**Kick-off: twin-boom pusher RC aeroplane**

Club flyers keep asking us for a large electric sport model with the look of a twin-boom surveillance drone: propeller at the back of a central body, tail carried on two booms. It is flown for fun and carries no camera, autopilot or payload. We expect to sell 300 a year at a middle price.

**Size and mass**
- Span 2.1 m; no longer than 2.1 m assembled.
- It goes to the field in a family car, so no piece may be longer than 1.3 m once taken apart.
- 4.4 kg ready to fly.

**Power and radio**
- 22.2 V and about 1,100 W. Customers already own the six-cell, 8,000 mAh pack: 168 x 50 x 65 mm, 1.12 kg.
- At least 5 minutes at full power.
- It must work with an ordinary six-channel radio.
- The pilot must be able to make the motor dead from outside, without a tool, while the controls stay live.

**Flying and handling**
- It takes off from and lands on short club strips, mown grass or tarmac, sometimes damp. Stall speed without any high-lift aid: 12 m/s or less.
- It must survive a 4 g pull-out, a landing at 1.5 m/s sink on the main wheels, a tail strike of 20 N upward on each boom where it carries the tail, and 45 N on the front of the undercarriage when it is run up against a chock.

**Making it**
We are a small model aircraft maker with a wood and sheet shop, a paint room and assembly benches. Local firms offer machining, casting, plastics, composites, 3D printing, springs and wire, sheet metal, plating and electronics. Hobby components come from the usual wholesalers.

Please bring me a layout with the loads worked through, and say plainly where a target is missed.

The designer's answer:

The memo fixes the span, the battery and the loads. I start with the wing, because stall speed sets its area. With a constant chord of 310 mm the area is 2.1 x 0.31 = 0.65 m². At 5.08 kg, which is where my mass estimate ends up, and a lift coefficient of 1.2, the stall comes at √(2 x 49.8 / (1.225 x 0.65 x 1.2)) = 10.2 m/s. A 250 mm chord would give 11.4 m/s, and the same aerofoil would shrink from 36 to 29 mm deep, just where I want to bury a joiner, servos and the boom roots. A tapered wing would look livelier, but every rib would differ. With constant chord, one outline makes all eighteen outer ribs. Flaps shorten the landing further.

**Keeping the propeller out of the grass**

A tail-low undercarriage would put a rear propeller close to the ground, so I use a nose wheel and two main wheels, all 100 mm across. The 381 mm propeller clears the ground by 101 mm and each boom by 80 mm. If the pilot over-rotates, the tail ends touch at about 15° and the propeller only at 26°, so the booms protect it. A hard tail-low landing sets the height of the legs. If they were 20 mm shorter and sprung in by 38 mm, the propeller would touch first, at about 11° against 12° for the tail ends. On these legs, sprung in as far, the tail ends touch at about 13° and the propeller at 16°. The drop test must show that those 3° outlast the legs' real stroke and the bending of the booms.

For the tail I weigh a stabiliser with two fins against an inverted V. The V needs two panels and two servos, and its apex ties the booms into a triangle. The panels slope 31° and have a chord of 196 mm. Their gross 0.123 m² counts as 0.090 m² in pitch and 0.033 m² in yaw, on an arm of 1.1 m. That gives tail volumes of about 0.49 and 0.026; the yaw figure is modest and needs flying. The six channels are then two tail surfaces, throttle, ailerons, flaps and nose steering.

**Getting the loads into the pod**

A one-piece wing breaks the 1.3 m limit, so two panels slide onto a 753 mm joiner. A pin locates each panel and a tongue with one M4 screw holds it. At 4 g the lift is 199 N, or 0.095 N/mm of span. The moment at the pod's sleeve bearers is 0.095 x 1,000² / 2 = 47.5 N m. A 20 x 18 mm carbon tube has a section modulus of 270 mm³, so it sees 176 MPa; laid mostly lengthwise, such tube takes some 500. Aluminium would also hold, but weighs about 120 g against 69 g.

Where the joiner ends, 21.5 N m remains. Two spruce caps of 12 x 4 mm, 30.8 mm apart, take it at 21,500 / 30.8 / 48 = 14.5 MPa; spruce crushes at about 35. A 1.5 mm plywood web joins them from root to tip.

The booms are the same tube, 1,145 mm long. In aluminium each would gain about 78 g, centred 600 mm behind the balance point. Each boom sits in a clamp and is held by an anchor screw 75 mm behind it. A 20 N strike acts 1,001 mm behind the anchor, so the clamp takes 20 x 1,001 / 75 = 267 N and the anchor 287 N. The tube sees about 88 MPa beside the anchor's hole. The two plywood ribs that carry this couple are left solid between clamp and rear spar.

The same strike twists the wing between boom and pod by 20 x 1.124 = 22.5 N m. I close the section with 0.6 mm plywood skins from leading edge to rear spar. It encloses about 6,700 mm², so the shear flow is 1.7 N/mm. The ribs there stand about 35 mm apart to keep the skin from buckling.

**Landing**

At 1.5 m/s each main wheel must absorb half of 5.7 J. That is 150 N over 38 mm of stroke, the stroke being an estimate to be drop-tested. One bow of 3.42 mm 7075-T6 serves both legs. At the edge of its belly pad it is 38 mm wide and sees 150 x 155 / 74 = 314 MPa. 6061-T6 yields at about 275 MPa and would stay bent; 7075-T6 has about 500. The 3.96 mm axle journals see 150 x 11.75 / 6.1 = 290 MPa, which leaves C45 steel less margin than the bow has.

The nose leg is one 4 mm spring wire that forms steering shaft, coil, bow and axle. It turns, greased, in an aluminium block on a doubled plywood bulkhead. The block's lower lug is 27 mm long and bears on the bulkhead. With a 10 mm lug the free wire would be 17 mm longer, and 45 N at the wheel would stress it to about 1,350 MPa instead of 1,230.

**Servos and drive**

The wing takes four standard servos lying on their sides, 20 mm deep. The tail is only 19 mm thick, so it gets 13 mm ones, and so does the steering. A wing servo gives 0.4 N m, or 0.48 N m at the surface through arms of 20 and 24 mm near neutral. For a full flap at 15 m/s, with an assumed hinge coefficient of 0.35, I need about 0.15 N m.

A 410 rpm/V outrunner turns the propeller directly; a faster motor would need a reducer or a smaller propeller. At 50 A it gives 50 x 0.0233 = 1.2 N m. Its controller is rated at 80 A, behind a 100 A fuse.

A red plug in the pod's right side breaks the motor's supply. The regulator is fed from ahead of it, so the controls stay live. One 6 V, 5 A converter feeds the wing servos, which draw 4.8 A if all four stall; a second feeds the receiver and the three small servos.

**Making and putting together**

At 300 a year I want few moulds. Formers, skins and ribs, in plywood or cedar, are laser-cut, with tabs that jig the pod as it is glued. The curved skins are steamed to shape. Long edges are cedar strip, profiled and sawn. Moulds go where they earn their place: the double-curved cowl, the wheels, and the boom clamps, of which each aircraft has six. The steering block is machined in aluminium. Paint seals the outside against damp grass.

The pod is built on its tray. The power loom, battery straps and ties go in while the belly is open. Each wing is built on its lower skin, and its leads are laid before the upper skin closes it. Wing leads unplug under the rear hatch, and each boom's lead has a coupling at its front end, so wings and booms come off. The battery slides back 42 mm and lifts out through the front hatch. The arming plug goes in last.

**Against the memo**

- Span 2.1 m and length 1.90 m: met.
- Longest piece, a boom with its end plug, 1.15 m: met.
- Mass: missed. I estimate 5.08 kg with the battery, 0.68 kg over. Plywood skins and cedar ribs are the place to look for savings. Thinner sheet alone can't do it, as the wing's whole skin weighs only about 1.3 m² x 0.6 mm x 0.7 g/cm³ = 0.55 kg. Will you take 5.08 kg, or pay for a new, lighter structure?
- 22.2 V and 1,100 W: met by the ratings, at 50 A; the current with this propeller is to be measured.
- The customer's pack: met, once it carries an XT90 plug; it lifts out through a 234 x 62 mm opening.
- Full-power time: 178 Wh x 0.8 / 1,100 W = 7.8 minutes: met by the battery. The motor's 80 A is only a peak rating; its maker must say how long it stands 50 A.
- Six channels: met, with a radio that can mix the V-tail and the nose steering.
- Motor made dead from outside with controls live: met by the wiring, once the regulator is complete.
- Stall at 10.2 m/s: met on paper, to be flown.
- Short strips, grass and damp: to be tested.
- 4 g, worked at the heavier mass: met by calculation, if the joiner is ordered with lengthwise fibres; to be proof-loaded.
- Tail strike: met by calculation, at 88 of some 500 MPa, except for the peak at the hole's edge; a drilled boom is to be loaded with 20 N.
- 1.5 m/s landing: met by calculation for the bow, with the nose kept less than 13° up. The axle journals are the tight point and not yet safe: normalised C45 yields at about 340 MPa, which a stroke of 32 mm would reach. They must be ordered hardened and tempered, for about 490 MPa, then drop-tested.
- 45 N on the nose wheel: the wire sees about 1,230 MPa where it enters the block, and the wheel swings back some 90 mm, where the nose's weight bends the wire further. Even the hardest drawn grade breaks at about 1,740 MPa and takes a set sooner, so the grade must be fixed and the sum redone with that weight; if it fails, the wire must be thicker. In a nylon block with short lugs the plate would work near its limit. If it cracked, the aircraft would jump the chock under power, so the block is machined in 6061-T6, some five times as strong, at about 18 g more and a higher price. To be tested.
- Middle price: not costed; parts, moulds and labour must be priced before release.

One trade-off needs your word: the battery also balances the aircraft. With it against its front stop I expect the balance point at 28% of the chord, 88 mm ahead of the main axles. Without it the balance point moves behind them and the aircraft sits back on its booms, so it needs a prop under the tail in the workshop and at every battery change. Cooling, from an inlet under the cowl to openings in the firewall, is also still to be tested.

**Not yet in the model**

- Mass: release waits for your answer; any lighter structure is drawn after it.
- Regulator: the board has its connectors; its two converters and their fuses must still be drawn.
- Materials: the lengthwise fibres of joiner and booms, the axles' hardening and the nose wire's grade must still be specified.

design.py (build123d, millimetres) builds the pieces and their assembly, and ends with product, the parts list, where each made piece names the folder of its shop programs. Its other words: bodies: what moves as one, the first standing still; joins: how the copies of a body hold; joints: a tree, each at 0 in the pose drawn; loops: pins that close a linkage; rolls: how it runs on the floor; cables: drawn only; order: each copy with the way it comes from, and how far; show: about six seconds of the product at work; along: threaded on before the wire is fixed; yearly: how many are made in a year; spec: the ratings, loads, sizes and flows of such a product; drives: what moves each axis; balances: it walks, flies, swims or balances. Part 1 of 4:

FILE: design.py
"""Twin-boom pusher RC aircraft of 2.1 m span: a wooden pod, plug-in wings, carbon booms and an inverted V-tail.
X runs aft from the nose, Y along the right wing, Z up from the runway."""
from collections import namedtuple
from functools import cache
from math import cos, pi, radians, sin, sqrt, tan

from build123d import *


Skin = namedtuple("Skin", "up crest level ahead aft chord")  # a flat crest, then (radius, degrees) bends toward each edge
Foil = namedtuple("Foil", "upper lower chord nose hinge")
Surface = namedtuple("Surface", "foil start length hinges ribs horn_y horn_reach bevel throw")
Servo = namedtuple("Servo", "length width ears pitch rows ear up down axis collar spline arm")

# ---- Stock
SKIN, SHELL = 0.6, 0.8
RIB, SPAR = 2, 3
THIN_PLY, SIDE_PLY, PLY, THICK_PLY = 1.5, 2, 3, 6
LEAST_SLOT = 0.75  # of the sheet's thickness
LEAD_IN = 1  # bevel on what slides home out of sight
PILOT, SCREW_CLEAR, TEE_HOLE, SMALL_TEE_HOLE = 1.6, 2.4, 5.5, 4.2  # for 2.2 tapping screws, and M4 and M3 blind nuts
M3_CLEAR, M4_CLEAR, M5_CLEAR = 3.4, 4.5, 5.3
GLUE = 0.1  # play of a glued tube

# ---- Pod
POD_Z, POD_H, POD_HALF, LEAN = 213, 124, 89, 15
POD_FRONT, POD_REAR = 215, 895
SHOULDER_R, CHINE_R = 16, 6
CHINE, CHINE_LAP, CHINE_WALL = 10, 5, 4.5  # up the side and in along the bottom
SIDE_EDGES, SIDE_TAB = (CHINE + CHINE_LAP, 112), (45, 65)  # measured up the sloping side
FORMERS = (POD_FRONT, 370, 457, 628, 700, 789)
NOSE_FORMER_X, FIREWALL_X = 68, POD_REAR - THICK_PLY
RING = 13  # width of a former's frame
STRINGER_Y, STRINGER = 33, 6
HATCHES = ((238, 512), (545, 873))
HATCH_HALF, HATCH_OPEN, HATCH_SCREW_Y, HATCH_SCREW_IN, RAIL = 33, 31, 25, 11, 18
TRAY_H, TRAY_HALF, TRAY_WIDE, TRAY_TAB = 22, 33, 42, 12
BOX_LOW, BOX_FRONT, BOX_TOP = 11, 62, 77  # heights of the nose box
BEARER_Y, BEARER_H, BEARER_TAB = 49, 32, 18
SHELF_H, SHELF_HALF, SHELF_TAB = 69, 30, 16
RADIO_H, RADIO_HALF = 39, 32
SOCKET_H, SOCKET_BAR, SOCKET_HALF, SOCKET_RIM, SOCKET_TAB = 74, 14, 24, 9, (464, 480)  # the shelf of the power sockets, and the bar that it lies on
GEAR_PLATE_HALF, GEAR_TAB, GEAR_WINDOW = 70, 30, (56, 36)
NOSE_TABS, BOX_TABS = ((14, 27), (46, 59)), ((36, 48), (61, 73))  # into the nose former and the front former
BOX_WINDOWS, ROD_WAY = ((90, 130, 29, 53), (140, 200, 29, 60)), (16, 31, 32, 42)  # the steering rod passes through the nose former
WINDOW_R, SIDE_RIM = 8, 7
SIDE_WINDOWS, WING_WINDOWS = ((238, 294), (304, 360), (383, 426), (488, 535), (545, 590), (802, 879)), ((600, 618), (641, 690), (713, 779))
TRAY_WINDOWS = ((148, 206, 23), (228, 285, 15), (295, 358, 15), (383, 449, 22), (468, 530, 22), (540, 592, 22), (602, 666, 9), (675, 692, 20))  # front, back, half width
AIR_WAY, AIR_OUTLET, BEARER_WINDOW, BATTERY_STOP = (6, 56, 7, 16), (17, 66, 11, 38), 43, 17
PHASE_H, PHASE_SLOT = 22, (22, 8)  # where the motor's leads pass the firewall in a grommet
SCREW_PAD, SERVO_PAD = 13.5, (5.6, 14)  # double the plywood behind a tapping screw; the narrow one lies beside the steering servo
COWL_LENGTH, COWL_WALL, COWL_PLAY, COWL_TIP_H, COWL_DRAFT = 233, 1.5, 0.2, 26, 0.8
COWL_SLOT, COWL_INLET = 8, (150, 200, 20)  # pass the nose leg, and let cooling air in
COWL_FULLNESS = (2.3, 1.75, 5)  # superellipse powers of its plan, crown and belly
COWL_SCREW_X, COWL_SCREWS = 226, (24, 97)

# ---- Wing
HALF_SPAN, WING_X, WING_Z, CHORD = 1050, 571, 280, 310
WING = Foil(Skin(1, (85, 97), 36, ((250, 12), (75, 15), (20, 15)), ((540, 12.5),), CHORD), Skin(-1, (60, 97), 0, ((400, 6), (45, 10)), (), CHORD), CHORD, 10.5, (224, 10.5))  # Clark Y
NOSE, NOSE_LAP, BEND_GAP, EDGE_STRIP = 6, 3, 1, 12
NOSE_COVE, CAP_HOLES = (11.5, 12.2, 12), ((23, 14, 14), (55, 17, 14), (103, 18, 22), (128, 17, 20), (215, 11, 14))  # lighten leading edge and root cap: u, w, diameter
ROOT_Y, ROOT_GAP, TIP_Y = 74, 0.15, HALF_SPAN - SPAR
SPAR_U, CAP_W, CAP_H = 91, 12, 4
JOINER_D, JOINER_LENGTH, SLEEVE_D, SLEEVE_BORE, JOINER_U, JOINER_W = 20, 753, 21.5, 20.2, 77, 18  # ahead of the spar's web, which runs on past it to the root
BED_H, STOP_D, WEB_WINDOW = 10, 26, (45, 12)  # the strip between sleeve and web; the disc that closes the sleeve; what the web can spare in each outer bay
INNER_RIBS, TONGUE_RIB = (111, 184, 221, 375), 147  # close together where the skin carries the tail's moment from boom to pod
OUTER_RIBS = (450, 525, 600, 675, 750, 825, 900, 975, TIP_Y - RIB)
RIB_RIM, NOSE_WINDOWS, MIDDLE_WINDOW, AFT_WINDOW = 4.5, ((22, 46), (51, 74)), (108, 160), (165, 212)
SLEEVE_WINDOW, ROOT_WINDOW, BOOM_LEAD_SLOT = (22, 60), (103, 136), (99, 108, 14, 27)  # all leads cross the boom ribs ahead of the boom
FIXED_EDGE_Y, TRAILING_RIBS = 295, (ROOT_Y, 135, 198, 266, 293)
PIN_U, PIN_W, PIN_D, PIN_LENGTH = 40, 16, 6, 22
TONGUE_U, TONGUE_WIDE, TONGUE_W, TONGUE_Y, WING_SCREW_Y = 187, 24, 8, 5, 16
LEAD_U, LEAD_W, LEAD_D = 150, 17, 16  # cable hole at the root
SERVO_BAYS, SERVO_U = (OUTER_RIBS[0] + RIB, OUTER_RIBS[5] + RIB), 140
BAY, FRAME, FRAME_OPEN, COVER, COVER_SCREWS = 73, (86, 73), (72, 46), (80, 66), (60, 57)
COVER_R, COVER_GAP = 4, 0.3

# ---- Booms and tail
BOOM_Y, BOOM_Z, BOOM_D, BOOM_BORE, BOOM_X, BOOM_LENGTH = 280, 301, 20, 18, 686, 1145
BOOM_BOX, BOOM_RING_U, BOOM_CRADLE_U, BULKHEAD_TAB = 38, 144, 184, (5, 13)
BOOM_SEAT, FLOOR_TAB = 20.5, (123, 139)
ANCHOR_U, ANCHOR_LENGTH, ANCHOR_TAB, ANCHOR_HOLE = 200, 26, 16, 10  # a screw from below holds the boom down behind its clamp
INSERT_BORE, INSERT_LENGTH, LINER = 9, 10, (8.3, 14)  # bore and length of the liner that guards the servo lead in the insert
GROMMET = (12, 5, 1)  # flange, bore and lip
BAND_X, BAND_W, BOOM_HOLE_X = 1265, 18, 1772
PLUG_DOME, PLUG_SPIGOT = 8, 8
KEY_HOLE, PLUG_HOLE = 5, 8.5  # pass the key of a boom clamp, and a servo plug
CLAMP_W, CLAMP_WALL, CLAMP_SCREW, CLAMP_BOSS, CLAMP_BOSS_H, CLAMP_GAP = 10, 3, 14, 8, 7, 0.4
CLAMP_FOOT = BOOM_D / 2 + CLAMP_WALL
WING_CLAMP_X, TAIL_CLAMPS = 696, (1740, 1804)
TAIL_X, TAIL_CHORD, TAIL_SLOPE = 1704, 196, 31
TAIL_SKIN = Skin(1, (48, 101), 9.5, ((200, 9), (40, 10)), ((100, 5.4),), TAIL_CHORD)
TAIL = Foil(TAIL_SKIN, TAIL_SKIN._replace(up=-1, level=-TAIL_SKIN.level), TAIL_CHORD, 0, (131, 0))
APEX_Z = BOOM_Z + BOOM_Y * tan(radians(TAIL_SLOPE))
TAIL_END = BOOM_Y / cos(radians(TAIL_SLOPE)) - CLAMP_FOOT - PLY  # where the sheeting ends, from the apex
TAIL_SPAR_U, TAIL_ROOT, TAIL_RIBS = 48, 10, (55, 130, 208, 252)
BRACE_REACH, BRACE_H = 53, 10
TAIL_RIM, TAIL_WINDOWS, END_WINDOW = 4, ((22, 43), (60, 115)), (56, 88)
TAIL_SERVO_U, TAIL_BAY = 76, TAIL_RIBS[1] + RIB
TAIL_FRAME, TAIL_FRAME_OPEN, TAIL_COVER, TAIL_COVER_SCREWS = (50, 76), (44, 42), (46, 66), (32, 55)
TAIL_LEAD, TAIL_LEAD_W = (BOOM_HOLE_X - TAIL_X, 238), -20  # where the servo lead leaves the underside, and how far it hangs

# ---- Control surfaces
HINGE_GAP, HINGE_D, HINGE_REACH, SURFACE_SPAR, HORN_T = 1, 3, 15, 9, 1.6
HINGE_BLOCK = (12, 10)
FLAP = Surface(WING, 297, 416, (50, 208, 366), (0, 82, 250, 332, 414), 470, 24, (12, 34), (0, 30))
AILERON = Surface(WING, 715, 330, (50, 165, 280), (0, 70, 200, 264, 328), 845, 24, (24, 24), (-20, 20))
RUDDERVATOR = Surface(TAIL, 32, 277, (40, 138.5, 237), (0, 62, 200, 275), 156, 21, (28, 28), (-25, 25))
HORN_ROOT, PIN_HOLE = (SURFACE_SPAR, 27), 2.1
STANDARD = Servo(40, 20, 54, 48.5, 10, 2.5, 10, 26.5, 10, 13, 6, 20)  # 37 g standard servo
MINI = Servo(28.5, 13, 40, 35, 0, 2, 7, 19, 7, 10, 5, 16)  # 17 g servo, for the thin tail and the nose leg
ARM_T, ARM_RISE = 2, 4.7  # the arm's middle above the servo's lid
CLEVIS_LENGTH, CLEVIS_THROAT, CLEVIS_W, CLEVIS_SLOT = 18, 10, 5, 2.2
ROD_D, ROD_WIRE, ROD_THREAD, WING_ROD, SHORT_ROD = 2, 1.8, 12, 52, 40

# ---- Undercarriage
WHEEL_D, TYRE_W, HUB_D, HUB_BARREL, HUB_HALF, HUB_FLANGE = 100, 28, 42, 26, 11.5, (9, 11)
HUB_POST, HUB_POST_Y, HUB_PEG = 4.2, 7.6, 1.6
AXLE_D, WHEEL_PLAY = 4, 0.25
NOSE_AXLE_X, MAIN_AXLE_X, MAIN_WHEEL_Y = 66, 747, 221
BOW_T, BOW_R, BOW_ANGLE, BOW_LEG, BOW_Y, BOW_WIDTHS = 3.42, 18, 55, 130, 202, (38, 18)
BOW_SCREWS, GEAR_PAD_HALF, GEAR_PAD_T = (11.5, 30), 66, SIDE_PLY  # the bow is screwed to the belly over a pad
AXLE_HEX, AXLE_JOURNAL, AXLE_LENGTH, AXLE_THREAD, AXLE_STUD = 9.525, 3.96, 48, 5, 11
COLLAR_D, COLLAR_BORE, COLLAR_W, SET_SCREW = 10.5, 4.1, 5, 4
SHAFT_FLAT = (0.4, 6)  # depth and length, for the steering arm's set screw
STEER_X, STEER_TOP, STEER_REACH, STEER_ARM_T, STEER_THROW = 52, 269, 22, 1.52, 25
COIL_R, COIL_Z, COIL_PITCH, COIL_TURNS, LEG_HEADING, LEG_R, LEG_SWEEP, AXLE_BEND_R, NOSE_AXLE_END = 10, 170, 5.4, 3, 220, 60, 115, 8, 19
LUG, LOW_LUG, LUG_D, BLOCK_HALF, BLOCK_T, BLOCK_SCREW = 10, 27, 10, 15, 3.5, (10.5, 8.5)

# ---- Drive
THRUST_Z, MOUNT_T, MOUNT_R, MOTOR_BOLT_R, MOUNT_ARM = 292, 3.04, 33, 15, 14
MOTOR_D, MOTOR_LENGTH, MOTOR_BASE, STATOR_D, STACK, SHAFT_D, BELL_SEAM = 50, 49, 8, 42, 20, 6, 0.6  # size 4220
BEARING_D, BEARING_W, BEARING_TUBE, BEARING_Z, STACK_Z = 15, 5, 18, (0, 35), 15  # 696 ZZ
ADAPTER_D, ADAPTER_H, ADAPTER_BOLT_R, ADAPTER_FLOOR, STUD_D, STUD_LENGTH = 25, 14, 8.5, 6, 8, 31
ADAPTER_PILOT, ADAPTER_HOLE, ADAPTER_HEAD = (6.1, 6), 2.7, 5
WASHER_D, WASHER_BORE, PROP_BORE, PROP_HUB_D, MOUNT_SINK = 24, 8.2, 8.1, 30, 9
PROP_D, PROP_HUB, PROP_WASHER, PROP_ANGLE, BLADE_ROOT = 381, 16, 3, 55, 5
BLADE = ((0, 27, 0, 16), (10, 26, 0, 16), (20, 23, 6, 14), (30, 23, 14, 11), (45, 27, 21, 8), (60, 32, 22, 6.4), (80, 35, 20.5, 5.4), (100, 34, 17.9, 4.7),
         (120, 31.5, 15.1, 4.1), (140, 28, 13, 3.5), (160, 23.5, 11.4, 2.9), (175, 19.5, 10.5, 2.5), (PROP_D / 2, 14, 9.7, 2))  # radius, width, angle, thickness: 15 x 8

# ---- Electrics
BATTERY, BATTERY_X, STRAPS, STRAP_W, STRAP_T = (168, 50, 65), POD_FRONT + PLY, (275, 340), 20, 1.5  # against its stop, the aircraft balances at 28% of the chord
LOOP_RISE, LOOP_LEG, LOOP_T = 24, 45, 1  # the pack is lifted by a loop between its straps
CONTROLLER, CONTROLLER_X, TIES, TIE_W, TIE_T = (80, 36, 14), 596, (640, 668), 3.6, 1.2
FUSE, FUSE_RUN = (72, 11, 16), (512, 577)  # a MIDI fuse with both its lugs, in the controller's lead; where that lead slopes down
LEAD_FUSE, LEAD_FUSE_X, TAP_Y, FEED_Y, FEED_H = (4, 14), 466, 1.6, -28, 52  # in the feed from the battery's socket to the regulator
SOCKET, SOCKET_SCREW, SOCKET_BACK, SOCKET_NOSE, POLE, PLUG_GRIP = (22, 11), 17, 14, 5, 5.5, 16  # XT90 panel socket and plug
SOCKET_X, ARMING_RISE, ARMING_LOOP = (440, 478), 47, 12  # battery and controller plug in from above, under the hatch; the arming plug from outside, on the right
RECEIVER, RECEIVER_X, PAD_T, PORT_DEPTH = (25, 45, 14), 719, 2, 7
BULLETS, PHASE_PITCH, CHANNELS = (-8, 0, 8), 6, [(k - 2.5) * 3.5 for k in range(6)]
BOARD, BOARD_R, BOARD_X, BOARD_HOLES, BOARD_HOLE, SPACER = (60, 58, 1.6), 3, 825, (23, 25), 2.7, 3
PIN, PIN_PITCH, PLUG, GRIP = 0.64, 2.54, (7.8, 2.5, 14), 0.03  # JR servo plug; what sprung contacts give
COUPLING, COUPLING_AT, TAIL_COUPLING_Y, BOOM_COUPLING = (10, 4, 22), (39.5, 8), 262, 20  # an extension's socket with a plug in it; its place in a wing bay, under the tail, and in a boom's front end
HEAVY, PHASE, LIGHT, FLAT = 5.3, 4.4, 2, 1.3  # 10, 12 and 20 AWG, and the thickness of a 22 AWG servo lead
HEADER_X, HEADERS = -24.3, (-17.5, -12.5, 2.5, 7.5, 12.5, 17.5)  # two for the receiver, four for the wing servos
INLET, INLET_PITCH, INLET_PIN, INLET_HOLE, INLET_BASE, INLET_PLUG = (22, 1.4), 3.96, 1.14, 1.7, 3.2, (7, 7.9, 13)  # JST VH

LOW = (Align.CENTER, Align.CENTER, Align.MIN)
HIGH = (Align.CENTER, Align.CENTER, Align.MAX)
LEFT, RIGHT = -1, 1


def sind(angle):
    return sin(radians(angle))


def cosd(angle):
    return cos(radians(angle))


def tand(angle):
    return tan(radians(angle))


def window(x0, x1, y0, y1, radius=0):
    """A rectangle between two corners."""
    with BuildSketch() as sketch:
        with Locations(((x0 + x1) / 2, (y0 + y1) / 2)):
            RectangleRounded(abs(x1 - x0), abs(y1 - y0), radius) if radius else Rectangle(abs(x1 - x0), abs(y1 - y0))
    return sketch.sketch


def round_hole(u, w, d):
    with BuildSketch() as sketch:
        with Locations((u, w)):
            Circle(d / 2)
    return sketch.sketch


def handed(part, side):
    """The right-hand piece, or its mirror image."""
    with BuildPart() as piece:
        add(part if side == RIGHT else part.mirror(Plane.XZ))
    return piece.part


# ======== Aerofoils


def tangent(skin, slope):
    return Vector(cosd(slope), skin.up * sind(slope))


def inward(skin, slope):
    return Vector(sind(slope), -skin.up * cosd(slope))


def course(skin, inset=0):
    """(point, slope) wherever a flat meets a bend, from the nose strip to the trailing edge."""
    halves = []
    for way, start, bends, end in ((-1, skin.crest[0], skin.ahead, NOSE), (1, skin.crest[1], skin.aft, skin.chord)):
        point, slope, marks = Vector(start, skin.level), 0, []
        for radius, turn in bends:
            point += tangent(skin, slope) * way * BEND_GAP * bool(marks)
            centre = point + inward(skin, slope) * radius
            marks.append((point, slope))
            slope -= way * turn
            point = centre - inward(skin, slope) * radius
            marks.append((point, slope))
        halves.append([*marks, (point + tangent(skin, slope) * ((end - point.X) / cosd(slope)), slope)])
    return [(point + inward(skin, slope) * inset, slope) for point, slope in halves[0][::-1] + halves[1]]


def spans(skin, inset=0):
    """(start, end, slope at the start, bend radius or 0) of each flat and bend."""
    marks = course(skin, inset)
    return [(p, q, a, (q - p).length / 2 / sind((a - b) / 2) if a != b else 0) for (p, a), (q, b) in zip(marks, marks[1:])]


def level(skin, u, inset=0):
    """Height of a skin's face at u behind the leading edge."""
    p, _, slope, radius = [span for span in spans(skin, inset) if span[0].X <= u][-1]
    centre = p + inward(skin, slope) * radius
    return centre.Y + skin.up * sqrt(radius**2 - (u - centre.X) ** 2) if radius else p.Y + (u - p.X) * skin.up * tand(slope)


def root_of(function, low, high):
    for _ in range(40):
        middle = (low + high) / 2
        low, high = (middle, high) if function(middle) * function(low) > 0 else (low, middle)
    return low


def skin_edges(skin, inset=0):
    return [Edge.make_tangent_arc(p, tangent(skin, slope), q) if radius else Edge.make_line(p, q) for p, q, slope, radius in spans(skin, inset)]


def nose_edge(foil):
    (top, a), (bottom, b) = course(foil.upper)[0], course(foil.lower)[0]
    return Edge.make_spline([bottom, Vector(0, foil.nose), top], [-tangent(foil.lower, b), Vector(0, 1), tangent(foil.upper, a)])


def between(first, second, front=None):
    """The section between two runs of edges, closed at both ends."""
    with BuildSketch() as sketch:
        with BuildLine():
            add([*first, *second, front or Edge.make_line(first[0] @ 0, second[0] @ 0)])
            Line(first[-1] @ 1, second[-1] @ 1)
        make_face()
    return sketch.sketch


def outside(foil):
    return between(skin_edges(foil.upper), skin_edges(foil.lower), nose_edge(foil))


def inside(foil, front, back):
    """What lies between the skins from one station to another."""
    with BuildSketch() as sketch:
        add(between(skin_edges(foil.upper, SKIN), skin_edges(foil.lower, SKIN)))
        add(window(front, back, -50, 50), mode=Mode.INTERSECT)
    return sketch.sketch


def lightening(foil, front, back, rim=RIB_RIM):
    """A rib's window between two stations."""
    corners = [(front, level(foil.lower, front, rim)), (back, level(foil.lower, back, rim)), (back, level(foil.upper, back, rim)), (front, level(foil.upper, front, rim))]
    with BuildSketch() as sketch:
        Polygon(*corners, align=None)
        fillet(sketch.vertices(), 3)
    return sketch.sketch


def nose_section(foil):
    with BuildSketch() as sketch:
        with BuildLine():
            add(nose_edge(foil))
            Polyline(course(foil.upper)[0][0], course(foil.upper, SKIN)[0][0], course(foil.lower, SKIN)[0][0], course(foil.lower)[0][0])
        make_face()
        add(inside(foil, 0, NOSE + NOSE_LAP))
    return sketch.sketch


def edge_section(foil):
    return inside(foil, foil.chord - EDGE_STRIP, foil.chord - 1)


def spar_back(foil):
    return foil.hinge[0] - HINGE_GAP


def spar_front(foil):
    return spar_back(foil) - SPAR


def strip(section, length, start=0):
    """A section drawn out along the span."""
    with BuildPart() as piece:
        with BuildSketch(Plane.XZ.offset(-start)):
            add(section)
        extrude(amount=-length)
    return piece.part


def sheeting(skin, start, end, openings):
    with BuildPart() as sheet:
        add(strip(between(skin_edges(skin), skin_edges(skin, SKIN)), end - start, start))
        with BuildSketch():
            add(openings)
        extrude(amount=50, both=True, mode=Mode.SUBTRACT)
    return sheet.part


# ======== Pod

SIDE = Plane((0, POD_HALF, 0), (1, 0, 0), (0, -cosd(LEAN), -sind(LEAN)))  # the right side: y up the slope, z inward
JOINER_H = WING_Z + JOINER_W - POD_Z


def on_side(rise, depth, side=RIGHT):
    """(y, height) of a point up the sloping side and under its face."""
    point = SIDE.from_local_coords((0, rise, depth))
    return side * point.Y, point.Z


def rise_at(height, depth):
    return (height + depth * sind(LEAN)) / cosd(LEAN)


def trapezoid(half, low, high, top_r, bottom_r):
    with BuildSketch() as sketch:
        narrow = half - (high - low) * tand(LEAN)
        Polygon((-half, low), (half, low), (narrow, high), (-narrow, high), align=None)
        upper, lower = sketch.vertices().group_by(Axis.Y)[::-1]
        fillet(upper, top_r)
        fillet(sketch.vertices().group_by(Axis.Y)[0], bottom_r)
    return sketch.sketch


def half_width(height, inset):
    return POD_HALF - height * tand(LEAN) - inset / cosd(LEAN)


def pod_section(inset=0):
    return trapezoid(half_width(inset, inset), inset, POD_H - inset, SHOULDER_R - inset, CHINE_R - inset)


def pod_window(low, high):
    return trapezoid(half_width(low, RING), low, high, 6, 6)


def chine_section():
    edge = POD_HALF - CHINE
    with BuildSketch() as sketch:
        Polygon((edge, 0), (POD_HALF, 0), on_side(CHINE, 0), on_side(CHINE, SHELL), on_side(SIDE_EDGES[0], SHELL), on_side(SIDE_EDGES[0], SHELL + SIDE_PLY),
                (half_width(CHINE_WALL, CHINE_WALL), CHINE_WALL), (edge - CHINE_LAP, SHELL + 1), (edge - CHINE_LAP, SHELL), (edge, SHELL), align=None)
        fillet(sketch.vertices().sort_by(Axis.X)[-1], CHINE_R)
    return sketch.sketch


def slanted(size, thickness):
    """How tall an opening in the sloping side must be for something level."""
    return size / cosd(LEAN) + thickness * tand(LEAN) + 2 * GLUE


def wing_ways(depth, thickness):
    """Where joiner, pin, leads and tongue cross a layer of the sloping side."""
    at = lambda u, w: Locations((WING_X + u, rise_at(WING_Z + w - POD_Z, depth + thickness / 2)))
    with BuildSketch() as sketch:
        for u, w, d in ((JOINER_U, JOINER_W, JOINER_D + 0.4), (PIN_U, PIN_W, PIN_D), (LEAD_U, LEAD_W, LEAD_D)):
            with at(u, w):
                SlotOverall(slanted(d, thickness), d + 2 * GLUE, rotation=90)
        with at(TONGUE_U, TONGUE_W + PLY / 2):
            Rectangle(TONGUE_WIDE + 4 * GLUE, slanted(PLY, thickness))
    return sketch.sketch


def socket_opening(x, y):
    """For an XT90 panel socket and its two screws."""
    with BuildSketch() as sketch:
        with Locations((x, y)):
            Rectangle(*SOCKET, rotation=90)
            with Locations((0, -SOCKET_SCREW), (0, SOCKET_SCREW)):
                Circle(M3_CLEAR / 2)
    return sketch.sketch


def arming_opening():
    return socket_opening(SOCKET_X[0], ARMING_RISE)


def hatch_screws():
    return [(x, side * HATCH_SCREW_Y) for front, back in HATCHES for x in (front + HATCH_SCREW_IN, back - HATCH_SCREW_IN) for side in (LEFT, RIGHT)]


def side_openings():
    with BuildSketch() as sketch:
        add(wing_ways(0, SHELL))
        with Locations(*[(COWL_SCREW_X, rise) for rise in COWL_SCREWS]):
            Circle(SCREW_CLEAR / 2)
    return sketch.sketch


def deck_openings():
    with BuildSketch() as sketch:
        for front, back in HATCHES:
            add(window(front + HATCH_SCREW_IN + RAIL / 2, back - HATCH_SCREW_IN - RAIL / 2, -HATCH_OPEN, HATCH_OPEN, 2))
        add(round_hole(COWL_SCREW_X, 0, SCREW_CLEAR))
        with Locations(*hatch_screws()):
            Circle(M3_CLEAR / 2)
    return sketch.sketch


def make_pod_shell():
    """Deck and both sides, bent from one sheet."""
    with BuildPart() as right:
        with BuildSketch(Plane.YZ.offset(POD_FRONT)):
            add(pod_section())
            add(pod_section(SHELL), mode=Mode.SUBTRACT)
            Polygon((0, 30), on_side(CHINE, 20), on_side(CHINE, -5), (POD_HALF, POD_H + 5), (0, POD_H + 5), align=None, mode=Mode.INTERSECT)
        extrude(amount=POD_REAR - POD_FRONT)
        with BuildSketch(SIDE):
            add(side_openings())
        extrude(amount=SHELL + 1, both=True, mode=Mode.SUBTRACT)
    with BuildPart() as shell:
        add(right.part)
        mirror(about=Plane.XZ)
        with BuildSketch(Plane.XY.offset(POD_H)):
            add(deck_openings())
        extrude(amount=SHELL + 1, both=True, mode=Mode.SUBTRACT)
        with BuildSketch(SIDE):
            add(arming_opening())
        extrude(amount=SHELL + 1, both=True, mode=Mode.SUBTRACT)
    return shell.part


def gear_screws():
    return [(MAIN_AXLE_X + a * BOW_SCREWS[0], b * BOW_SCREWS[1]) for a in (-1, 1) for b in (-1, 1)]


def make_pod_bottom():
    with BuildPart() as bottom:
        with BuildSketch():
            add(window(POD_FRONT, POD_REAR, CHINE - POD_HALF, POD_HALF - CHINE))
            with Locations(*gear_screws()):
                Circle(TEE_HOLE / 2, mode=Mode.SUBTRACT)
        extrude(amount=SHELL)
    return bottom.part


def make_chine():
    with BuildPart() as chine:
        with BuildSketch(Plane.YZ):
            add(chine_section())
        extrude(amount=POD_REAR - POD_FRONT)
    return chine.part


def make_stringer():
    with BuildPart() as stringer:
        Box(POD_REAR - POD_FRONT, STRINGER, STRINGER, align=(Align.MIN, Align.CENTER, Align.CENTER))
    return stringer.part


def make_pod_side():
    """Both sides are alike; on the left the shell covers the arming socket's opening."""
    low, high = SIDE_EDGES[0] + SIDE_RIM, SIDE_EDGES[1] - SIDE_RIM
    under_wing = rise_at(WING_Z - POD_Z, SHELL) - 6
    with BuildPart() as side:
        with BuildSketch():
            add(window(POD_FRONT, POD_REAR, *SIDE_EDGES))
            for x, thickness in (*[(x, PLY) for x in FORMERS], (FIREWALL_X, THICK_PLY)):
                add(window(x, x + thickness, *SIDE_TAB), mode=Mode.SUBTRACT)
            for windows, top in ((SIDE_WINDOWS, high), (WING_WINDOWS, under_wing)):
                for front, back in windows:
                    add(window(front, back, low, top, WINDOW_R), mode=Mode.SUBTRACT)
            add(wing_ways(SHELL, SIDE_PLY), mode=Mode.SUBTRACT)
            add(arming_opening(), mode=Mode.SUBTRACT)
            with Locations((sum(SOCKET_TAB) / 2, rise_at(SOCKET_H + PLY / 2, SHELL + SIDE_PLY / 2))):
                Rectangle(SOCKET_TAB[1] - SOCKET_TAB[0], slanted(PLY, SIDE_PLY) - 2 * GLUE, mode=Mode.SUBTRACT)
            with Locations(*[(COWL_SCREW_X, rise) for rise in COWL_SCREWS]):
                Circle(PILOT / 2, mode=Mode.SUBTRACT)
        extrude(amount=SIDE_PLY)
    return side.part


def former(windows, slots=(), holes=(), thickness=PLY):
    """A bulkhead with a tab into each side and notches for chines and stringers. Slots (y0, y1, z0, z1) are cut on both hands."""
    with BuildSketch() as notches:
        add(chine_section())
        for low, high in ((SIDE_EDGES[0], SIDE_TAB[0]), (SIDE_TAB[1], SIDE_EDGES[1])):
            Polygon(on_side(low, 0), on_side(high, 0), on_side(high, SHELL + SIDE_PLY), on_side(low, SHELL + SIDE_PLY), align=None)
        add(window(STRINGER_Y, STRINGER_Y + STRINGER, POD_H - SHELL - STRINGER, POD_H))
        for slot in slots:
            add(window(*slot))
        mirror(about=Plane.YZ)
    with BuildPart() as piece:
        with BuildSketch():
            add(pod_section(SHELL))
            for cut in (notches.sketch, *windows):
                add(cut, mode=Mode.SUBTRACT)
            for y, height, d in holes:
                with Locations((y, height)):
                    Circle(d / 2, mode=Mode.SUBTRACT)
        extrude(amount=thickness)
    return piece.part


OPEN_TOP = (0, STRINGER_Y, POD_H - 30, POD_H)
BEARER_SLOT = (BEARER_Y, BEARER_Y + PLY, JOINER_H - BEARER_TAB / 2, JOINER_H + BEARER_TAB / 2)
SHELF_SLOT = (0, SHELF_TAB, SHELF_H, SHELF_H + THICK_PLY)
GEAR_SLOT = (0, GEAR_TAB, 0, SHELL + THICK_PLY)
RADIO_SLOT = (0, TRAY_TAB, RADIO_H, RADIO_H + PLY)
WINDOW_TOP = POD_H - RING


def air_holes(sizes=AIR_WAY, radius=4):
    inner, outer, low, high = sizes
    return [window(side * inner, side * outer, low, high, radius) for side in (LEFT, RIGHT)]


def make_front_former():
    """Its window is narrower than the battery, which it stops."""
    cheeks = [window(side * (TRAY_WIDE + 1), side * 62, RING, 52, 6) for side in (LEFT, RIGHT)]
    passage = [window(-TRAY_HALF, TRAY_HALF, TRAY_H, TRAY_H + 10), window(-BATTERY_STOP, BATTERY_STOP, TRAY_H, WINDOW_TOP), window(7 - TRAY_HALF, TRAY_HALF - 7, *AIR_WAY[2:], 4)]
    return former([*passage, *cheeks], [(TRAY_HALF, TRAY_HALF + PLY, *tab) for tab in BOX_TABS])


def make_battery_former():
    return former([pod_window(TRAY_H, WINDOW_TOP), *air_holes()], [OPEN_TOP])


def make_socket_former():
    """Its bar carries the socket shelf, between the two sockets."""
    return former([pod_window(TRAY_H, SOCKET_H - SOCKET_BAR), pod_window(SOCKET_H, WINDOW_TOP), *air_holes()], [OPEN_TOP])


def make_socket_shelf():
    front, back = SOCKET_X[0] - SOCKET_RIM, SOCKET_X[1] + SOCKET_RIM
    inner, outer = (half_width(SOCKET_H + PLY, depth) for depth in (SHELL + SIDE_PLY, SHELL))
    with BuildPart() as shelf:
        with BuildSketch():
            add(window(front, back, -SOCKET_HALF, SOCKET_HALF, 3))
            add(window(FORMERS[2] + PLY, back, -inner, inner))
            add(window(*SOCKET_TAB, -outer, outer))
            for x in SOCKET_X:
                add(socket_opening(x, 0), mode=Mode.SUBTRACT)
        extrude(amount=PLY)
    return shelf.part


def make_spar_former():
    return former([pod_window(TRAY_H, 66), window(-BEARER_WINDOW, BEARER_WINDOW, 60, WINDOW_TOP, 6), *air_holes()], [OPEN_TOP, BEARER_SLOT])


def make_gear_former():
    windows = [pod_window(TRAY_H + PLY + 4, SHELF_H - 5), window(-BEARER_WINDOW, BEARER_WINDOW, SHELF_H + THICK_PLY + 5, WINDOW_TOP, 6)]
    return former(windows, [BEARER_SLOT, SHELF_SLOT, GEAR_SLOT, (0, TRAY_TAB, TRAY_H, TRAY_H + PLY)])


def make_rear_former():
    return former([pod_window(RING, RADIO_H - 4), pod_window(RADIO_H + PLY + 5, SHELF_H - 5), pod_window(SHELF_H + THICK_PLY + 5, WINDOW_TOP)], [SHELF_SLOT, GEAR_SLOT, RADIO_SLOT])


def mount_holes(radius):
    return [(a * radius * sind(45), b * radius * sind(45)) for a in (-1, 1) for b in (-1, 1)]


def phase_slot(lip=0):
    with BuildSketch() as sketch:
        SlotOverall(PHASE_SLOT[0] + 2 * lip, PHASE_SLOT[1] + 2 * lip)
    return sketch.sketch


def make_firewall():
    axis = THRUST_Z - POD_Z
    return former([Pos(0, PHASE_H) * phase_slot(), *air_holes(AIR_OUTLET, 9)], [(0, TRAY_TAB, RADIO_H, RADIO_H + LEAST_SLOT * THICK_PLY)], [(0, axis, 18), *[(y, axis + z, TEE_HOLE) for y, z in mount_holes(MOUNT_R)]], THICK_PLY)


STEER_H = TRAY_H + PLY + MINI.up + ARM_RISE  # height of the steering linkage
BLOCK_H = STEER_H + COLLAR_W / 2
STEER_SERVO = (STEER_X + TAIL.hinge[0] - TAIL_SERVO_U + MINI.length / 2 - MINI.axis, STEER_REACH - MINI.arm)


def block_screws():
    return [(a * BLOCK_SCREW[0], b * BLOCK_SCREW[1]) for a in (-1, 1) for b in (-1, 1)]


def make_nose_former():
    """Two are glued face to face. They reach above and below the nose block, and close the nose box."""
    with BuildPart() as piece:
        with BuildSketch():
            add(window(-TRAY_WIDE, TRAY_WIDE, BOX_LOW - 3, BOX_FRONT + 3, 3))
            add(window(-TRAY_TAB, TRAY_TAB, TRAY_H, TRAY_H + PLY), mode=Mode.SUBTRACT)
            for side in (LEFT, RIGHT):
                for tab in NOSE_TABS:
                    add(window(side * TRAY_HALF, side * (TRAY_HALF + PLY), *tab), mode=Mode.SUBTRACT)
            add(window(*ROD_WAY, 2), mode=Mode.SUBTRACT)
            with Locations(*[(y, BLOCK_H + z) for y, z in block_screws()]):
                Circle(M3_CLEAR / 2, mode=Mode.SUBTRACT)
        extrude(amount=PLY)
    return piece.part


def make_nose_side():
    front = NOSE_FORMER_X + THICK_PLY
    with BuildPart() as piece:
        with BuildSketch():
            Polygon((front, BOX_LOW), (POD_FRONT, BOX_LOW), (POD_FRONT, BOX_TOP), (front, BOX_FRONT), align=None)
            for tab in NOSE_TABS:
                add(window(NOSE_FORMER_X, front, *tab))
            for tab in BOX_TABS:
                add(window(POD_FRONT, POD_FRONT + PLY, *tab))
            for corners in BOX_WINDOWS:
                add(window(*corners, WINDOW_R), mode=Mode.SUBTRACT)
        extrude(amount=PLY)
    return piece.part


def ear_holes(servo):
    middle = servo.axis - servo.length / 2
    return [(middle + a * servo.pitch / 2, y) for a in (-1, 1) for y in sorted({-servo.rows / 2, servo.rows / 2})]


def make_tray():
    """Carries the steering servo, the battery and the speed controller."""
    x, y = STEER_SERVO
    with BuildPart() as tray:
        with BuildSketch():
            add(window(NOSE_FORMER_X, FORMERS[4] + PLY, -TRAY_TAB, TRAY_TAB))
            add(window(NOSE_FORMER_X + THICK_PLY, FORMERS[4], -TRAY_HALF, TRAY_HALF))
            add(window(POD_FRONT + PLY, FORMERS[1], -TRAY_WIDE, TRAY_WIDE))
            add(window(x - MINI.axis - 0.2, x - MINI.axis + MINI.length + 0.2, y - MINI.width / 2 - 0.2, y + MINI.width / 2 + 0.2), mode=Mode.SUBTRACT)
            with Locations(*[(x - along, y) for along, _ in ear_holes(MINI)]):
                Circle(PILOT / 2, mode=Mode.SUBTRACT)
            for stations, half, width in ((STRAPS, BATTERY[1] / 2, STRAP_W), (TIES, CONTROLLER[1] / 2, TIE_W)):
                with Locations(*[(station, side * (half + 1.5)) for station in stations for side in (LEFT, RIGHT)]):
                    Rectangle(width + 1, 3, mode=Mode.SUBTRACT)
            for front, back, half in TRAY_WINDOWS:
                add(window(front, back, -half, half, WINDOW_R), mode=Mode.SUBTRACT)
        extrude(amount=PLY)
    return tray.part


def make_sleeve_bearer():
    with BuildPart() as bearer:
        with BuildSketch():
            add(window(FORMERS[3] + PLY, FORMERS[4], -BEARER_H / 2, BEARER_H / 2))
            add(window(FORMERS[3], FORMERS[4] + PLY, -BEARER_TAB / 2, BEARER_TAB / 2))
            with Locations((WING_X + JOINER_U, 0)):
                Circle((SLEEVE_D + GLUE) / 2, mode=Mode.SUBTRACT)
        extrude(amount=PLY)
    return bearer.part


def make_gear_plate():
    with BuildPart() as plate:
        with BuildSketch():
            add(window(FORMERS[4] + PLY, FORMERS[5], -GEAR_PLATE_HALF, GEAR_PLATE_HALF))
            add(window(FORMERS[4], FORMERS[5] + PLY, -GEAR_TAB, GEAR_TAB))
            with Locations((MAIN_AXLE_X, 0)):
                RectangleRounded(*GEAR_WINDOW, WINDOW_R, mode=Mode.SUBTRACT)
            with Locations(*gear_screws()):
                Circle(TEE_HOLE / 2, mode=Mode.SUBTRACT)
        extrude(amount=THICK_PLY)
    return plate.part


def make_wing_shelf(lead_in=LEAD_IN):
    """The wings' tongues ride up onto it over its bevelled edges."""
    with BuildPart() as shelf:
        with BuildSketch():
            add(window(FORMERS[4] + PLY, FORMERS[5], -SHELF_HALF, SHELF_HALF))
            add(window(FORMERS[4], FORMERS[5] + PLY, -SHELF_TAB, SHELF_TAB))
            with Locations(*[(WING_X + TONGUE_U, side * WING_SCREW_Y) for side in (LEFT, RIGHT)]):
                Circle(TEE_HOLE / 2, mode=Mode.SUBTRACT)
        extrude(amount=THICK_PLY)
        if lead_in:
            edges = shelf.edges().group_by(Axis.Z)[-1].sort_by(Axis.Y)
            chamfer([edges[0], edges[-1]], lead_in)
    return shelf.part


def board_holes():
    return [(a * BOARD_HOLES[0], b * BOARD_HOLES[1]) for a in (-1, 1) for b in (-1, 1)]


def make_board_tray():
    with BuildPart() as tray:
        with BuildSketch():
            add(window(FORMERS[5] + PLY, FIREWALL_X, -RADIO_HALF, RADIO_HALF))
            add(window(FORMERS[5], POD_REAR, -TRAY_TAB, TRAY_TAB))
            add(window(BOARD_X - 14, FIREWALL_X - 12, 1 - TRAY_TAB, TRAY_TAB - 1, WINDOW_R), mode=Mode.SUBTRACT)
            with Locations(*[(BOARD_X + x, y) for x, y in board_holes()]):
                Circle(PILOT / 2, mode=Mode.SUBTRACT)
        extrude(amount=PLY)
    return tray.part


def make_screw_pad():
    with BuildPart() as pad:
        with BuildSketch():
            Circle(SCREW_PAD / 2)
            Circle(PILOT / 2, mode=Mode.SUBTRACT)
        extrude(amount=PLY)
    return pad.part


def make_servo_pad():
    with BuildPart() as pad:
        with BuildSketch():
            Rectangle(*SERVO_PAD)
            Circle(PILOT / 2, mode=Mode.SUBTRACT)
        extrude(amount=PLY)
    return pad.part


def rail(front, holes):
    with BuildPart() as piece:
        with BuildSketch():
            add(window(front, RAIL / 2, -STRINGER_Y, STRINGER_Y))
            with Locations((0, -HATCH_SCREW_Y), (0, HATCH_SCREW_Y)):
                Circle(SMALL_TEE_HOLE / 2, mode=Mode.SUBTRACT)
            for x, y in holes:
                add(round_hole(x, y, PILOT), mode=Mode.SUBTRACT)
        extrude(amount=THICK_PLY)
    return piece.part


def make_hatch_rail():
    return rail(-RAIL / 2, [])


def make_nose_rail():
    x = HATCHES[0][0] + HATCH_SCREW_IN
    return rail(POD_FRONT + PLY - x, [(COWL_SCREW_X - x, 0)])


def hatch(front, back):
    with BuildPart() as piece:
        with BuildSketch():
            add(window(0, back - front, -HATCH_HALF, HATCH_HALF, 6))
            with Locations(*[(x - front, y) for x, y in hatch_screws() if front < x < back]):
                Circle(M3_CLEAR / 2, mode=Mode.SUBTRACT)
        extrude(amount=THIN_PLY)
    return piece.part


def make_battery_hatch():
    return hatch(*HATCHES[0])


def make_radio_hatch():
    return hatch(*HATCHES[1])


def cowl_proud(x):
    """How far the cowl's face stands off the pod's lines."""
    return COWL_WALL + COWL_PLAY + (x - POD_FRONT) * tand(COWL_DRAFT)


def cowl_openings():
    front, back, half = COWL_INLET
    with BuildSketch() as sketch:
        add(window(STEER_X - 5, COWL_LENGTH + 12, -COWL_SLOT / 2, COWL_SLOT / 2, COWL_SLOT / 2 - 0.1))
        add(window(front, back, -half, half, half / 2))
    return sketch.sketch


@cache
def cowl_body(inset, sections=26):
    """The cowl's outer face, or the room under a wall: the pod's section, drawn in to the nose along superellipses."""
    taper = POD_FRONT - 5
    swell = lambda x, power: (1 - (1 - min((x + 0.3) / taper, 1)) ** 2) ** (1 / power)
    run = lambda x: x + 0.8 * POD_HALF * swell(x, COWL_FULLNESS[0])
    faces = []
    for k in range(sections):
        x = root_of(lambda x: run(x) - run(0) - (run(COWL_LENGTH) - run(0)) * k / (sections - 1), -0.001, COWL_LENGTH + 0.001)
        plan, crown, belly = (swell(max(x, 0), power) for power in COWL_FULLNESS)
        grown = cowl_proud(x)
        low, high = COWL_TIP_H - (COWL_TIP_H + grown) * belly, COWL_TIP_H + (POD_H + grown - COWL_TIP_H) * crown
        half = half_width(-grown, -grown) * plan + 3 * (1 - plan) ** 4
        ease = (1 - min(x / taper, 1)) ** 2
        top_r = min((SHOULDER_R + grown) * (1 + 3 * sqrt(ease) * plan**2), 0.52 * (high - low), 0.9 * (half - (high - low) * tand(LEAN)))
        bottom_r = min((CHINE_R + grown) * (1 + 2 * ease), 0.3 * (high - low), 0.5 * half)
        section = trapezoid(half - inset / tand(45 - LEAN / 2), low + inset, high - inset, top_r - inset, bottom_r - inset)
        faces.append(Plane.YZ.offset(round(x + inset * (0.02 + ease), 3)) * section.face())
    with BuildPart() as body:
        loft(faces)
    return body.part


@cache
def make_cowl():
    with BuildPart() as cowl:
        add(cowl_body(0))
        add(cowl_body(COWL_WALL), mode=Mode.SUBTRACT)
        with BuildSketch(Plane.XY.offset(-5)):
            add(cowl_openings())
        extrude(amount=15, mode=Mode.SUBTRACT)
        with Locations(*cowl_screws()):
            Cylinder(SCREW_CLEAR / 2, 8, mode=Mode.SUBTRACT)
    return cowl.part


def cowl_screws():
    proud = cowl_proud(COWL_SCREW_X) + 0.03
    sides = [Plane((COWL_SCREW_X, *on_side(rise, -proud, side)), (1, 0, 0), (0, side * cosd(LEAN), sind(LEAN))).location for side in (LEFT, RIGHT) for rise in COWL_SCREWS]
    return [*sides, Location((COWL_SCREW_X, 0, POD_H + proud))]


# ======== Wing, built as the right half: x behind the leading edge, y from the centre line, z above the flat underside

BOOM_W = BOOM_Z - WING_Z
BOOM_U = BOOM_X - WING_X
CLAMP_U = WING_CLAMP_X - WING_X
CLAMP_FLOOR_W = BOOM_W - CLAMP_FOOT - PLY
ANCHOR_W = BOOM_W - BOOM_D / 2 - THICK_PLY
BULKHEADS = (BOOM_U - PLY, BOOM_U, BOOM_RING_U, BOOM_CRADLE_U)
BOOM_RIBS = (BOOM_Y - BOOM_BOX / 2 - PLY, BOOM_Y + BOOM_BOX / 2)
WEB_EDGES = (SKIN + CAP_H, WING.upper.level - SKIN - CAP_H)
WEB_U = SPAR_U - THIN_PLY / 2
SLEEVE_END = INNER_RIBS[-1] + RIB


def boom_opening():
    """The teardrop where a boom breaks through the upper skin."""
    reach = BOOM_D / 2 + 0.5
    station = lambda w: root_of(lambda u: level(WING.upper, u, SKIN / 2) - w, WING.upper.crest[1], CHORD)
    with BuildSketch() as sketch:
        with BuildLine():
            Spline([(station(BOOM_W + reach * cosd(angle)), BOOM_Y + reach * sind(angle)) for angle in range(0, 360, 15)], periodic=True)
        make_face()
    return sketch.sketch


def hinge_recess():
    return window(spar_back(WING), CHORD + 5, FIXED_EDGE_Y, HALF_SPAN)


def upper_openings():
    with BuildSketch() as sketch:
        add(hinge_recess())
        add(boom_opening())
        with Locations((CLAMP_U, BOOM_Y - CLAMP_SCREW), (CLAMP_U, BOOM_Y + CLAMP_SCREW)):
            Circle(KEY_HOLE / 2)
    return sketch.sketch


def lower_openings():
    with BuildSketch() as sketch:
        add(hinge_recess())
        with Locations(*[(SERVO_U, y + BAY / 2) for y in SERVO_BAYS]):
            RectangleRounded(COVER[0] + 2 * COVER_GAP, COVER[1] + 2 * COVER_GAP, COVER_R + COVER_GAP)
        add(round_hole(ANCHOR_U, BOOM_Y, ANCHOR_HOLE))
    return sketch.sketch


def make_right_upper_skin():
    return sheeting(WING.upper, ROOT_Y, TIP_Y, upper_openings())


def make_left_upper_skin():
    return handed(make_right_upper_skin(), LEFT)


def make_right_lower_skin():
    return sheeting(WING.lower, ROOT_Y, TIP_Y, lower_openings())


def make_left_lower_skin():
    return handed(make_right_lower_skin(), LEFT)


def leading_section():
    return nose_section(WING) - round_hole(*NOSE_COVE)


def make_leading_edge():
    return strip(leading_section(), TIP_Y - ROOT_Y)


def make_fixed_trailing_edge():
    return strip(edge_section(WING), FIXED_EDGE_Y - ROOT_Y)


def make_spar_cap():
    return strip(window(-CAP_W / 2, CAP_W / 2, 0, CAP_H), TIP_Y - ROOT_Y)


def make_spar_web():
    """In one piece from root to tip, halved into every rib."""
    with BuildPart() as web:
        with BuildSketch():
            add(window(ROOT_Y, TIP_Y, *WEB_EDGES))
            for stations, thickness in (((ROOT_Y, *BOOM_RIBS), PLY), ((TONGUE_RIB, *INNER_RIBS, *OUTER_RIBS), RIB)):
                for y in stations:
                    add(window(y, y + thickness, 0, JOINER_W), mode=Mode.SUBTRACT)
            with Locations(*[((inner + RIB + outer) / 2, JOINER_W) for inner, outer in zip(OUTER_RIBS[1:], OUTER_RIBS[2:])]):
                SlotOverall(*WEB_WINDOW, mode=Mode.SUBTRACT)
        extrude(amount=THIN_PLY)
    return web.part


def bed_section():
    with BuildSketch() as sketch:
        add(window(JOINER_U, WEB_U, JOINER_W - BED_H / 2, JOINER_W + BED_H / 2))
        add(sleeve_hole(), mode=Mode.SUBTRACT)
    return sketch.sketch


def make_sleeve_bed():
    """Hollowed to the sleeve, it bonds this to the web over its whole length."""
    return strip(bed_section(), SLEEVE_END - ROOT_Y)


def make_joiner_stop():
    """Closes the sleeve's outer end, and keeps the joiner centred."""
    with BuildPart() as stop:
        with BuildSketch():
            Circle(STOP_D / 2)
        extrude(amount=THIN_PLY)
    return stop.part


def hinge_stations(*surfaces):
    return [surface.start + y for surface in surfaces for y in surface.hinges]


def rear_section(foil):
    """A rear spar is bevelled to lie flat under both skins."""
    return inside(foil, spar_front(foil), spar_back(foil))


def rear_spar_holes():
    """(y, w, diameter) of the boom's seat and of the hinge points."""
    return [(BOOM_Y, BOOM_W, BOOM_SEAT), *[(y, WING.hinge[1], HINGE_D + GLUE) for y in hinge_stations(FLAP, AILERON)]]


def make_right_rear_spar():
    with BuildPart() as spar:
        add(strip(rear_section(WING), TIP_Y - ROOT_Y, ROOT_Y))
        with BuildSketch(Plane.YZ.offset(spar_front(WING))):
            for hole in rear_spar_holes():
                add(round_hole(*hole))
        extrude(amount=SPAR, mode=Mode.SUBTRACT)
    return spar.part


def make_left_rear_spar():
    return handed(make_right_rear_spar(), LEFT)


def make_hinge_block():
    with BuildPart() as block:
        with BuildSketch():
            Rectangle(*HINGE_BLOCK)
            Circle((HINGE_D + GLUE) / 2, mode=Mode.SUBTRACT)
        extrude(amount=2 * SPAR)
    return block.part


def wing_rib(thickness, windows, cuts):
    with BuildPart() as rib:
        with BuildSketch():
            add(inside(WING, NOSE + NOSE_LAP, spar_front(WING)))
            add(round_hole(*NOSE_COVE))  # its round nose keys into the leading edge
            for low, high in ((0, WEB_EDGES[0]), (WEB_EDGES[1], 50)):
                add(window(SPAR_U - CAP_W / 2, SPAR_U + CAP_W / 2, low, high), mode=Mode.SUBTRACT)
            for cut in (*[lightening(WING, *edges) for edges in windows], *cuts):
                add(cut, mode=Mode.SUBTRACT)
        extrude(amount=thickness)
    return rib.part


def sleeve_hole():
    return round_hole(JOINER_U, JOINER_W, SLEEVE_D + GLUE)


def web_slot(thickness):
    back = WEB_U + THIN_PLY
    return window(back - LEAST_SLOT * thickness, back, JOINER_W, 50)


def sleeve_cuts(thickness):
    """Room in a rib for the sleeve, its bed and the web."""
    return [sleeve_hole(), window(JOINER_U, WEB_U, JOINER_W - BED_H / 2, JOINER_W + BED_H / 2), web_slot(thickness)]


def tongue_slot():
    return window(TONGUE_U - TONGUE_WIDE / 2, TONGUE_U + TONGUE_WIDE / 2, TONGUE_W, TONGUE_W + PLY)


def root_holes():
    return [round_hole(PIN_U, PIN_W, PIN_D + GLUE), round_hole(LEAD_U, LEAD_W, LEAD_D)]


def make_inner_rib():
    return wing_rib(RIB, (SLEEVE_WINDOW, MIDDLE_WINDOW, AFT_WINDOW), sleeve_cuts(RIB))


def make_tongue_rib():
    return wing_rib(RIB, (SLEEVE_WINDOW, MIDDLE_WINDOW), [*sleeve_cuts(RIB), tongue_slot()])

def make_outer_rib():
    return wing_rib(RIB, (*NOSE_WINDOWS, MIDDLE_WINDOW, AFT_WINDOW), [web_slot(RIB)])


def make_root_rib():
    return wing_rib(PLY, [ROOT_WINDOW], [*sleeve_cuts(PLY), *root_holes(), tongue_slot()])


def make_boom_rib():
    """Solid from the boom's stop to the rear spar, where it carries the couple between clamp and anchor."""
    slots = [window(u, u + PLY, *BULKHEAD_TAB) for u in BULKHEADS]
    floor = window(*FLOOR_TAB, CLAMP_FLOOR_W, CLAMP_FLOOR_W + PLY)
    anchor = window(ANCHOR_U - ANCHOR_TAB / 2, ANCHOR_U + ANCHOR_TAB / 2, ANCHOR_W, ANCHOR_W + THICK_PLY)
    return wing_rib(PLY, [SLEEVE_WINDOW], [*sleeve_cuts(PLY), *slots, floor, anchor, window(*BOOM_LEAD_SLOT, 2.5)])


def bulkhead(station, bore):
    with BuildPart() as piece:
        with BuildSketch():
            add(window(-BOOM_BOX / 2, BOOM_BOX / 2, SKIN, level(WING.upper, station + PLY, SKIN)))
            add(window(-BOOM_BOX / 2 - PLY, BOOM_BOX / 2 + PLY, *BULKHEAD_TAB))
            add(round_hole(0, BOOM_W, bore), mode=Mode.SUBTRACT)
        extrude(amount=PLY)
    return piece.part


def make_boom_stop():
    return bulkhead(BULKHEADS[0], BOOM_BORE - 4)


def make_boom_ring():
    return bulkhead(BOOM_RING_U, BOOM_SEAT)


def make_boom_cradle():
    return bulkhead(BOOM_CRADLE_U, BOOM_SEAT)


def make_clamp_floor():
    with BuildPart() as floor:
        with BuildSketch():
            add(window(BOOM_U + PLY, BOOM_RING_U, -BOOM_BOX / 2, BOOM_BOX / 2))
            add(window(*FLOOR_TAB, -BOOM_BOX / 2 - PLY, BOOM_BOX / 2 + PLY))
            add(round_hole(CLAMP_U, 0, M3_CLEAR), mode=Mode.SUBTRACT)
        extrude(amount=PLY)
    return floor.part


def make_boom_anchor():
    with BuildPart() as anchor:
        with BuildSketch():
            Rectangle(ANCHOR_LENGTH, BOOM_BOX)
            Rectangle(ANCHOR_TAB, BOOM_BOX + 2 * PLY)
            Circle(M3_CLEAR / 2, mode=Mode.SUBTRACT)
        extrude(amount=THICK_PLY)
    return anchor.part


def make_trailing_rib():
    with BuildPart() as rib:
        with BuildSketch():
            add(inside(WING, spar_back(WING), CHORD - EDGE_STRIP))
        extrude(amount=RIB)
    return rib.part


def make_wing_tip():
    with BuildPart() as tip:
        with BuildSketch():
            add(outside(WING))
        extrude(amount=SPAR)
    return tip.part


ROOT_CAP_FOOT = ROOT_Y - half_width(WING_Z - POD_Z, -ROOT_GAP)  # its thickness at the wing's underside


def make_right_root_cap():
    """A wedge that seats the wing on the pod's sloping side."""
    with BuildPart() as cap:
        with BuildSketch():
            add(outside(WING))
            for hole in (sleeve_hole(), *root_holes(), *[round_hole(*sizes) for sizes in CAP_HOLES]):
                add(hole, mode=Mode.SUBTRACT)
            add(window(TONGUE_U - TONGUE_WIDE / 2 - 4, TONGUE_U + TONGUE_WIDE / 2 + 4, TONGUE_W - 2, TONGUE_W + PLY + 2, 3.4), mode=Mode.SUBTRACT)
        extrude(amount=20)
        split(bisect_by=Plane((0, 0, ROOT_CAP_FOOT), z_dir=(0, -sind(LEAN), cosd(LEAN))), keep=Keep.BOTTOM)
    return cap.part


def make_left_root_cap():
    return handed(make_right_root_cap(), LEFT)


def make_wing_tongue(lead_in=LEAD_IN):
    with BuildPart() as tongue:
        with BuildSketch():
            add(window(-TONGUE_WIDE / 2, TONGUE_WIDE / 2, TONGUE_Y, 30, 5))
            add(window(-TONGUE_WIDE / 2, TONGUE_WIDE / 2, 20, TONGUE_RIB + RIB + 2))
            add(round_hole(0, WING_SCREW_Y, M4_CLEAR), mode=Mode.SUBTRACT)
        extrude(amount=PLY)
        if lead_in:
            with BuildSketch(Plane.YZ):
                with Locations((TONGUE_Y, 0), (TONGUE_Y, PLY)):
                    RegularPolygon(lead_in, 4)  # bevels the tip on both faces
            extrude(amount=TONGUE_WIDE, both=True, mode=Mode.SUBTRACT)
    return tongue.part


def make_wing_pin():
    with BuildPart() as pin:
        Cylinder(PIN_D / 2, PIN_LENGTH, align=LOW)
        chamfer(pin.edges().group_by(Axis.Z)[0], LEAD_IN)
    return pin.part


def tube(outer, bore, length):
    with BuildPart() as piece:
        Cylinder(outer / 2, length, align=LOW)
        Cylinder(bore / 2, length, align=LOW, mode=Mode.SUBTRACT)
    return piece.part


def make_joiner():
    with BuildPart() as joiner:
        add(tube(JOINER_D, JOINER_D - 2, JOINER_LENGTH))
        chamfer([edge for edge in joiner.edges().filter_by(GeomType.CIRCLE) if edge.radius > JOINER_D / 2 - 0.5], 0.5)
    return joiner.part


# ======== Servo bays: a frame between two ribs, and a cover that carries the servo on its side


def servo_frame(size, opening, screws):
    with BuildPart() as frame:
        with BuildSketch():
            Rectangle(*size)
            RectangleRounded(*opening, 2, mode=Mode.SUBTRACT)
            with GridLocations(*screws, 2, 2):
                Circle(PILOT / 2, mode=Mode.SUBTRACT)
        extrude(amount=PLY)
    return frame.part


def servo_cover(size, screws, slot_centre, slot_length):
    with BuildPart() as cover:
        with BuildSketch():
            RectangleRounded(*size, COVER_R)
            with GridLocations(*screws, 2, 2):
                Circle(SCREW_CLEAR / 2, mode=Mode.SUBTRACT)
            with Locations(slot_centre):
                SlotOverall(slot_length, 4, mode=Mode.SUBTRACT)
        extrude(amount=THIN_PLY)
    return cover.part


def servo_mount(servo, width, bridge):
    with BuildPart() as mount:
        with BuildSketch():
            add(window(-width / 2, width / 2, 0, servo.width + bridge))
            add(window(-servo.length / 2 - 0.2, servo.length / 2 + 0.2, 0, servo.width + 0.2), mode=Mode.SUBTRACT)
            with Locations(*[(x + servo.length / 2 - servo.axis, servo.width / 2 + y) for x, y in ear_holes(servo)]):
                Circle(PILOT / 2, mode=Mode.SUBTRACT)
        extrude(amount=THICK_PLY)
    return mount.part


def output_offset(servo):
    return servo.length / 2 - servo.axis


def make_wing_servo_frame():
    return servo_frame(FRAME, FRAME_OPEN, COVER_SCREWS)


def make_tail_servo_frame():
    return servo_frame(TAIL_FRAME, TAIL_FRAME_OPEN, TAIL_COVER_SCREWS)


def make_wing_servo_cover():
    return servo_cover(COVER, COVER_SCREWS, (output_offset(STANDARD) - 2, FLAP.horn_y - SERVO_BAYS[0] - BAY / 2), 36)


def make_tail_servo_cover():
    return servo_cover(TAIL_COVER, TAIL_COVER_SCREWS, (-output_offset(MINI), RUDDERVATOR.horn_y - TAIL_BAY - TAIL_FRAME[1] / 2), 24)


def make_wing_servo_mount():
    return servo_mount(STANDARD, 60, 6)


def make_tail_servo_mount():
    return servo_mount(MINI, 43, 4.4)


# ======== Control surfaces, in the coordinates of their wing or tail panel, y from their inner end


def bevel_corner(surface, skin, bevel):
    """Where a bevel of the leading spar meets the inner face of a skin."""
    u, w = surface.foil.hinge
    u = root_of(lambda x: x - u - HINGE_GAP / 2 - abs(level(skin, x, SKIN) - w) * tand(bevel), u, u + 20)
    return Vector(u, level(skin, u, SKIN))


def surface_corners(surface):
    return [bevel_corner(surface, skin, bevel) for skin, bevel in zip(surface.foil[:2], surface.bevel)]
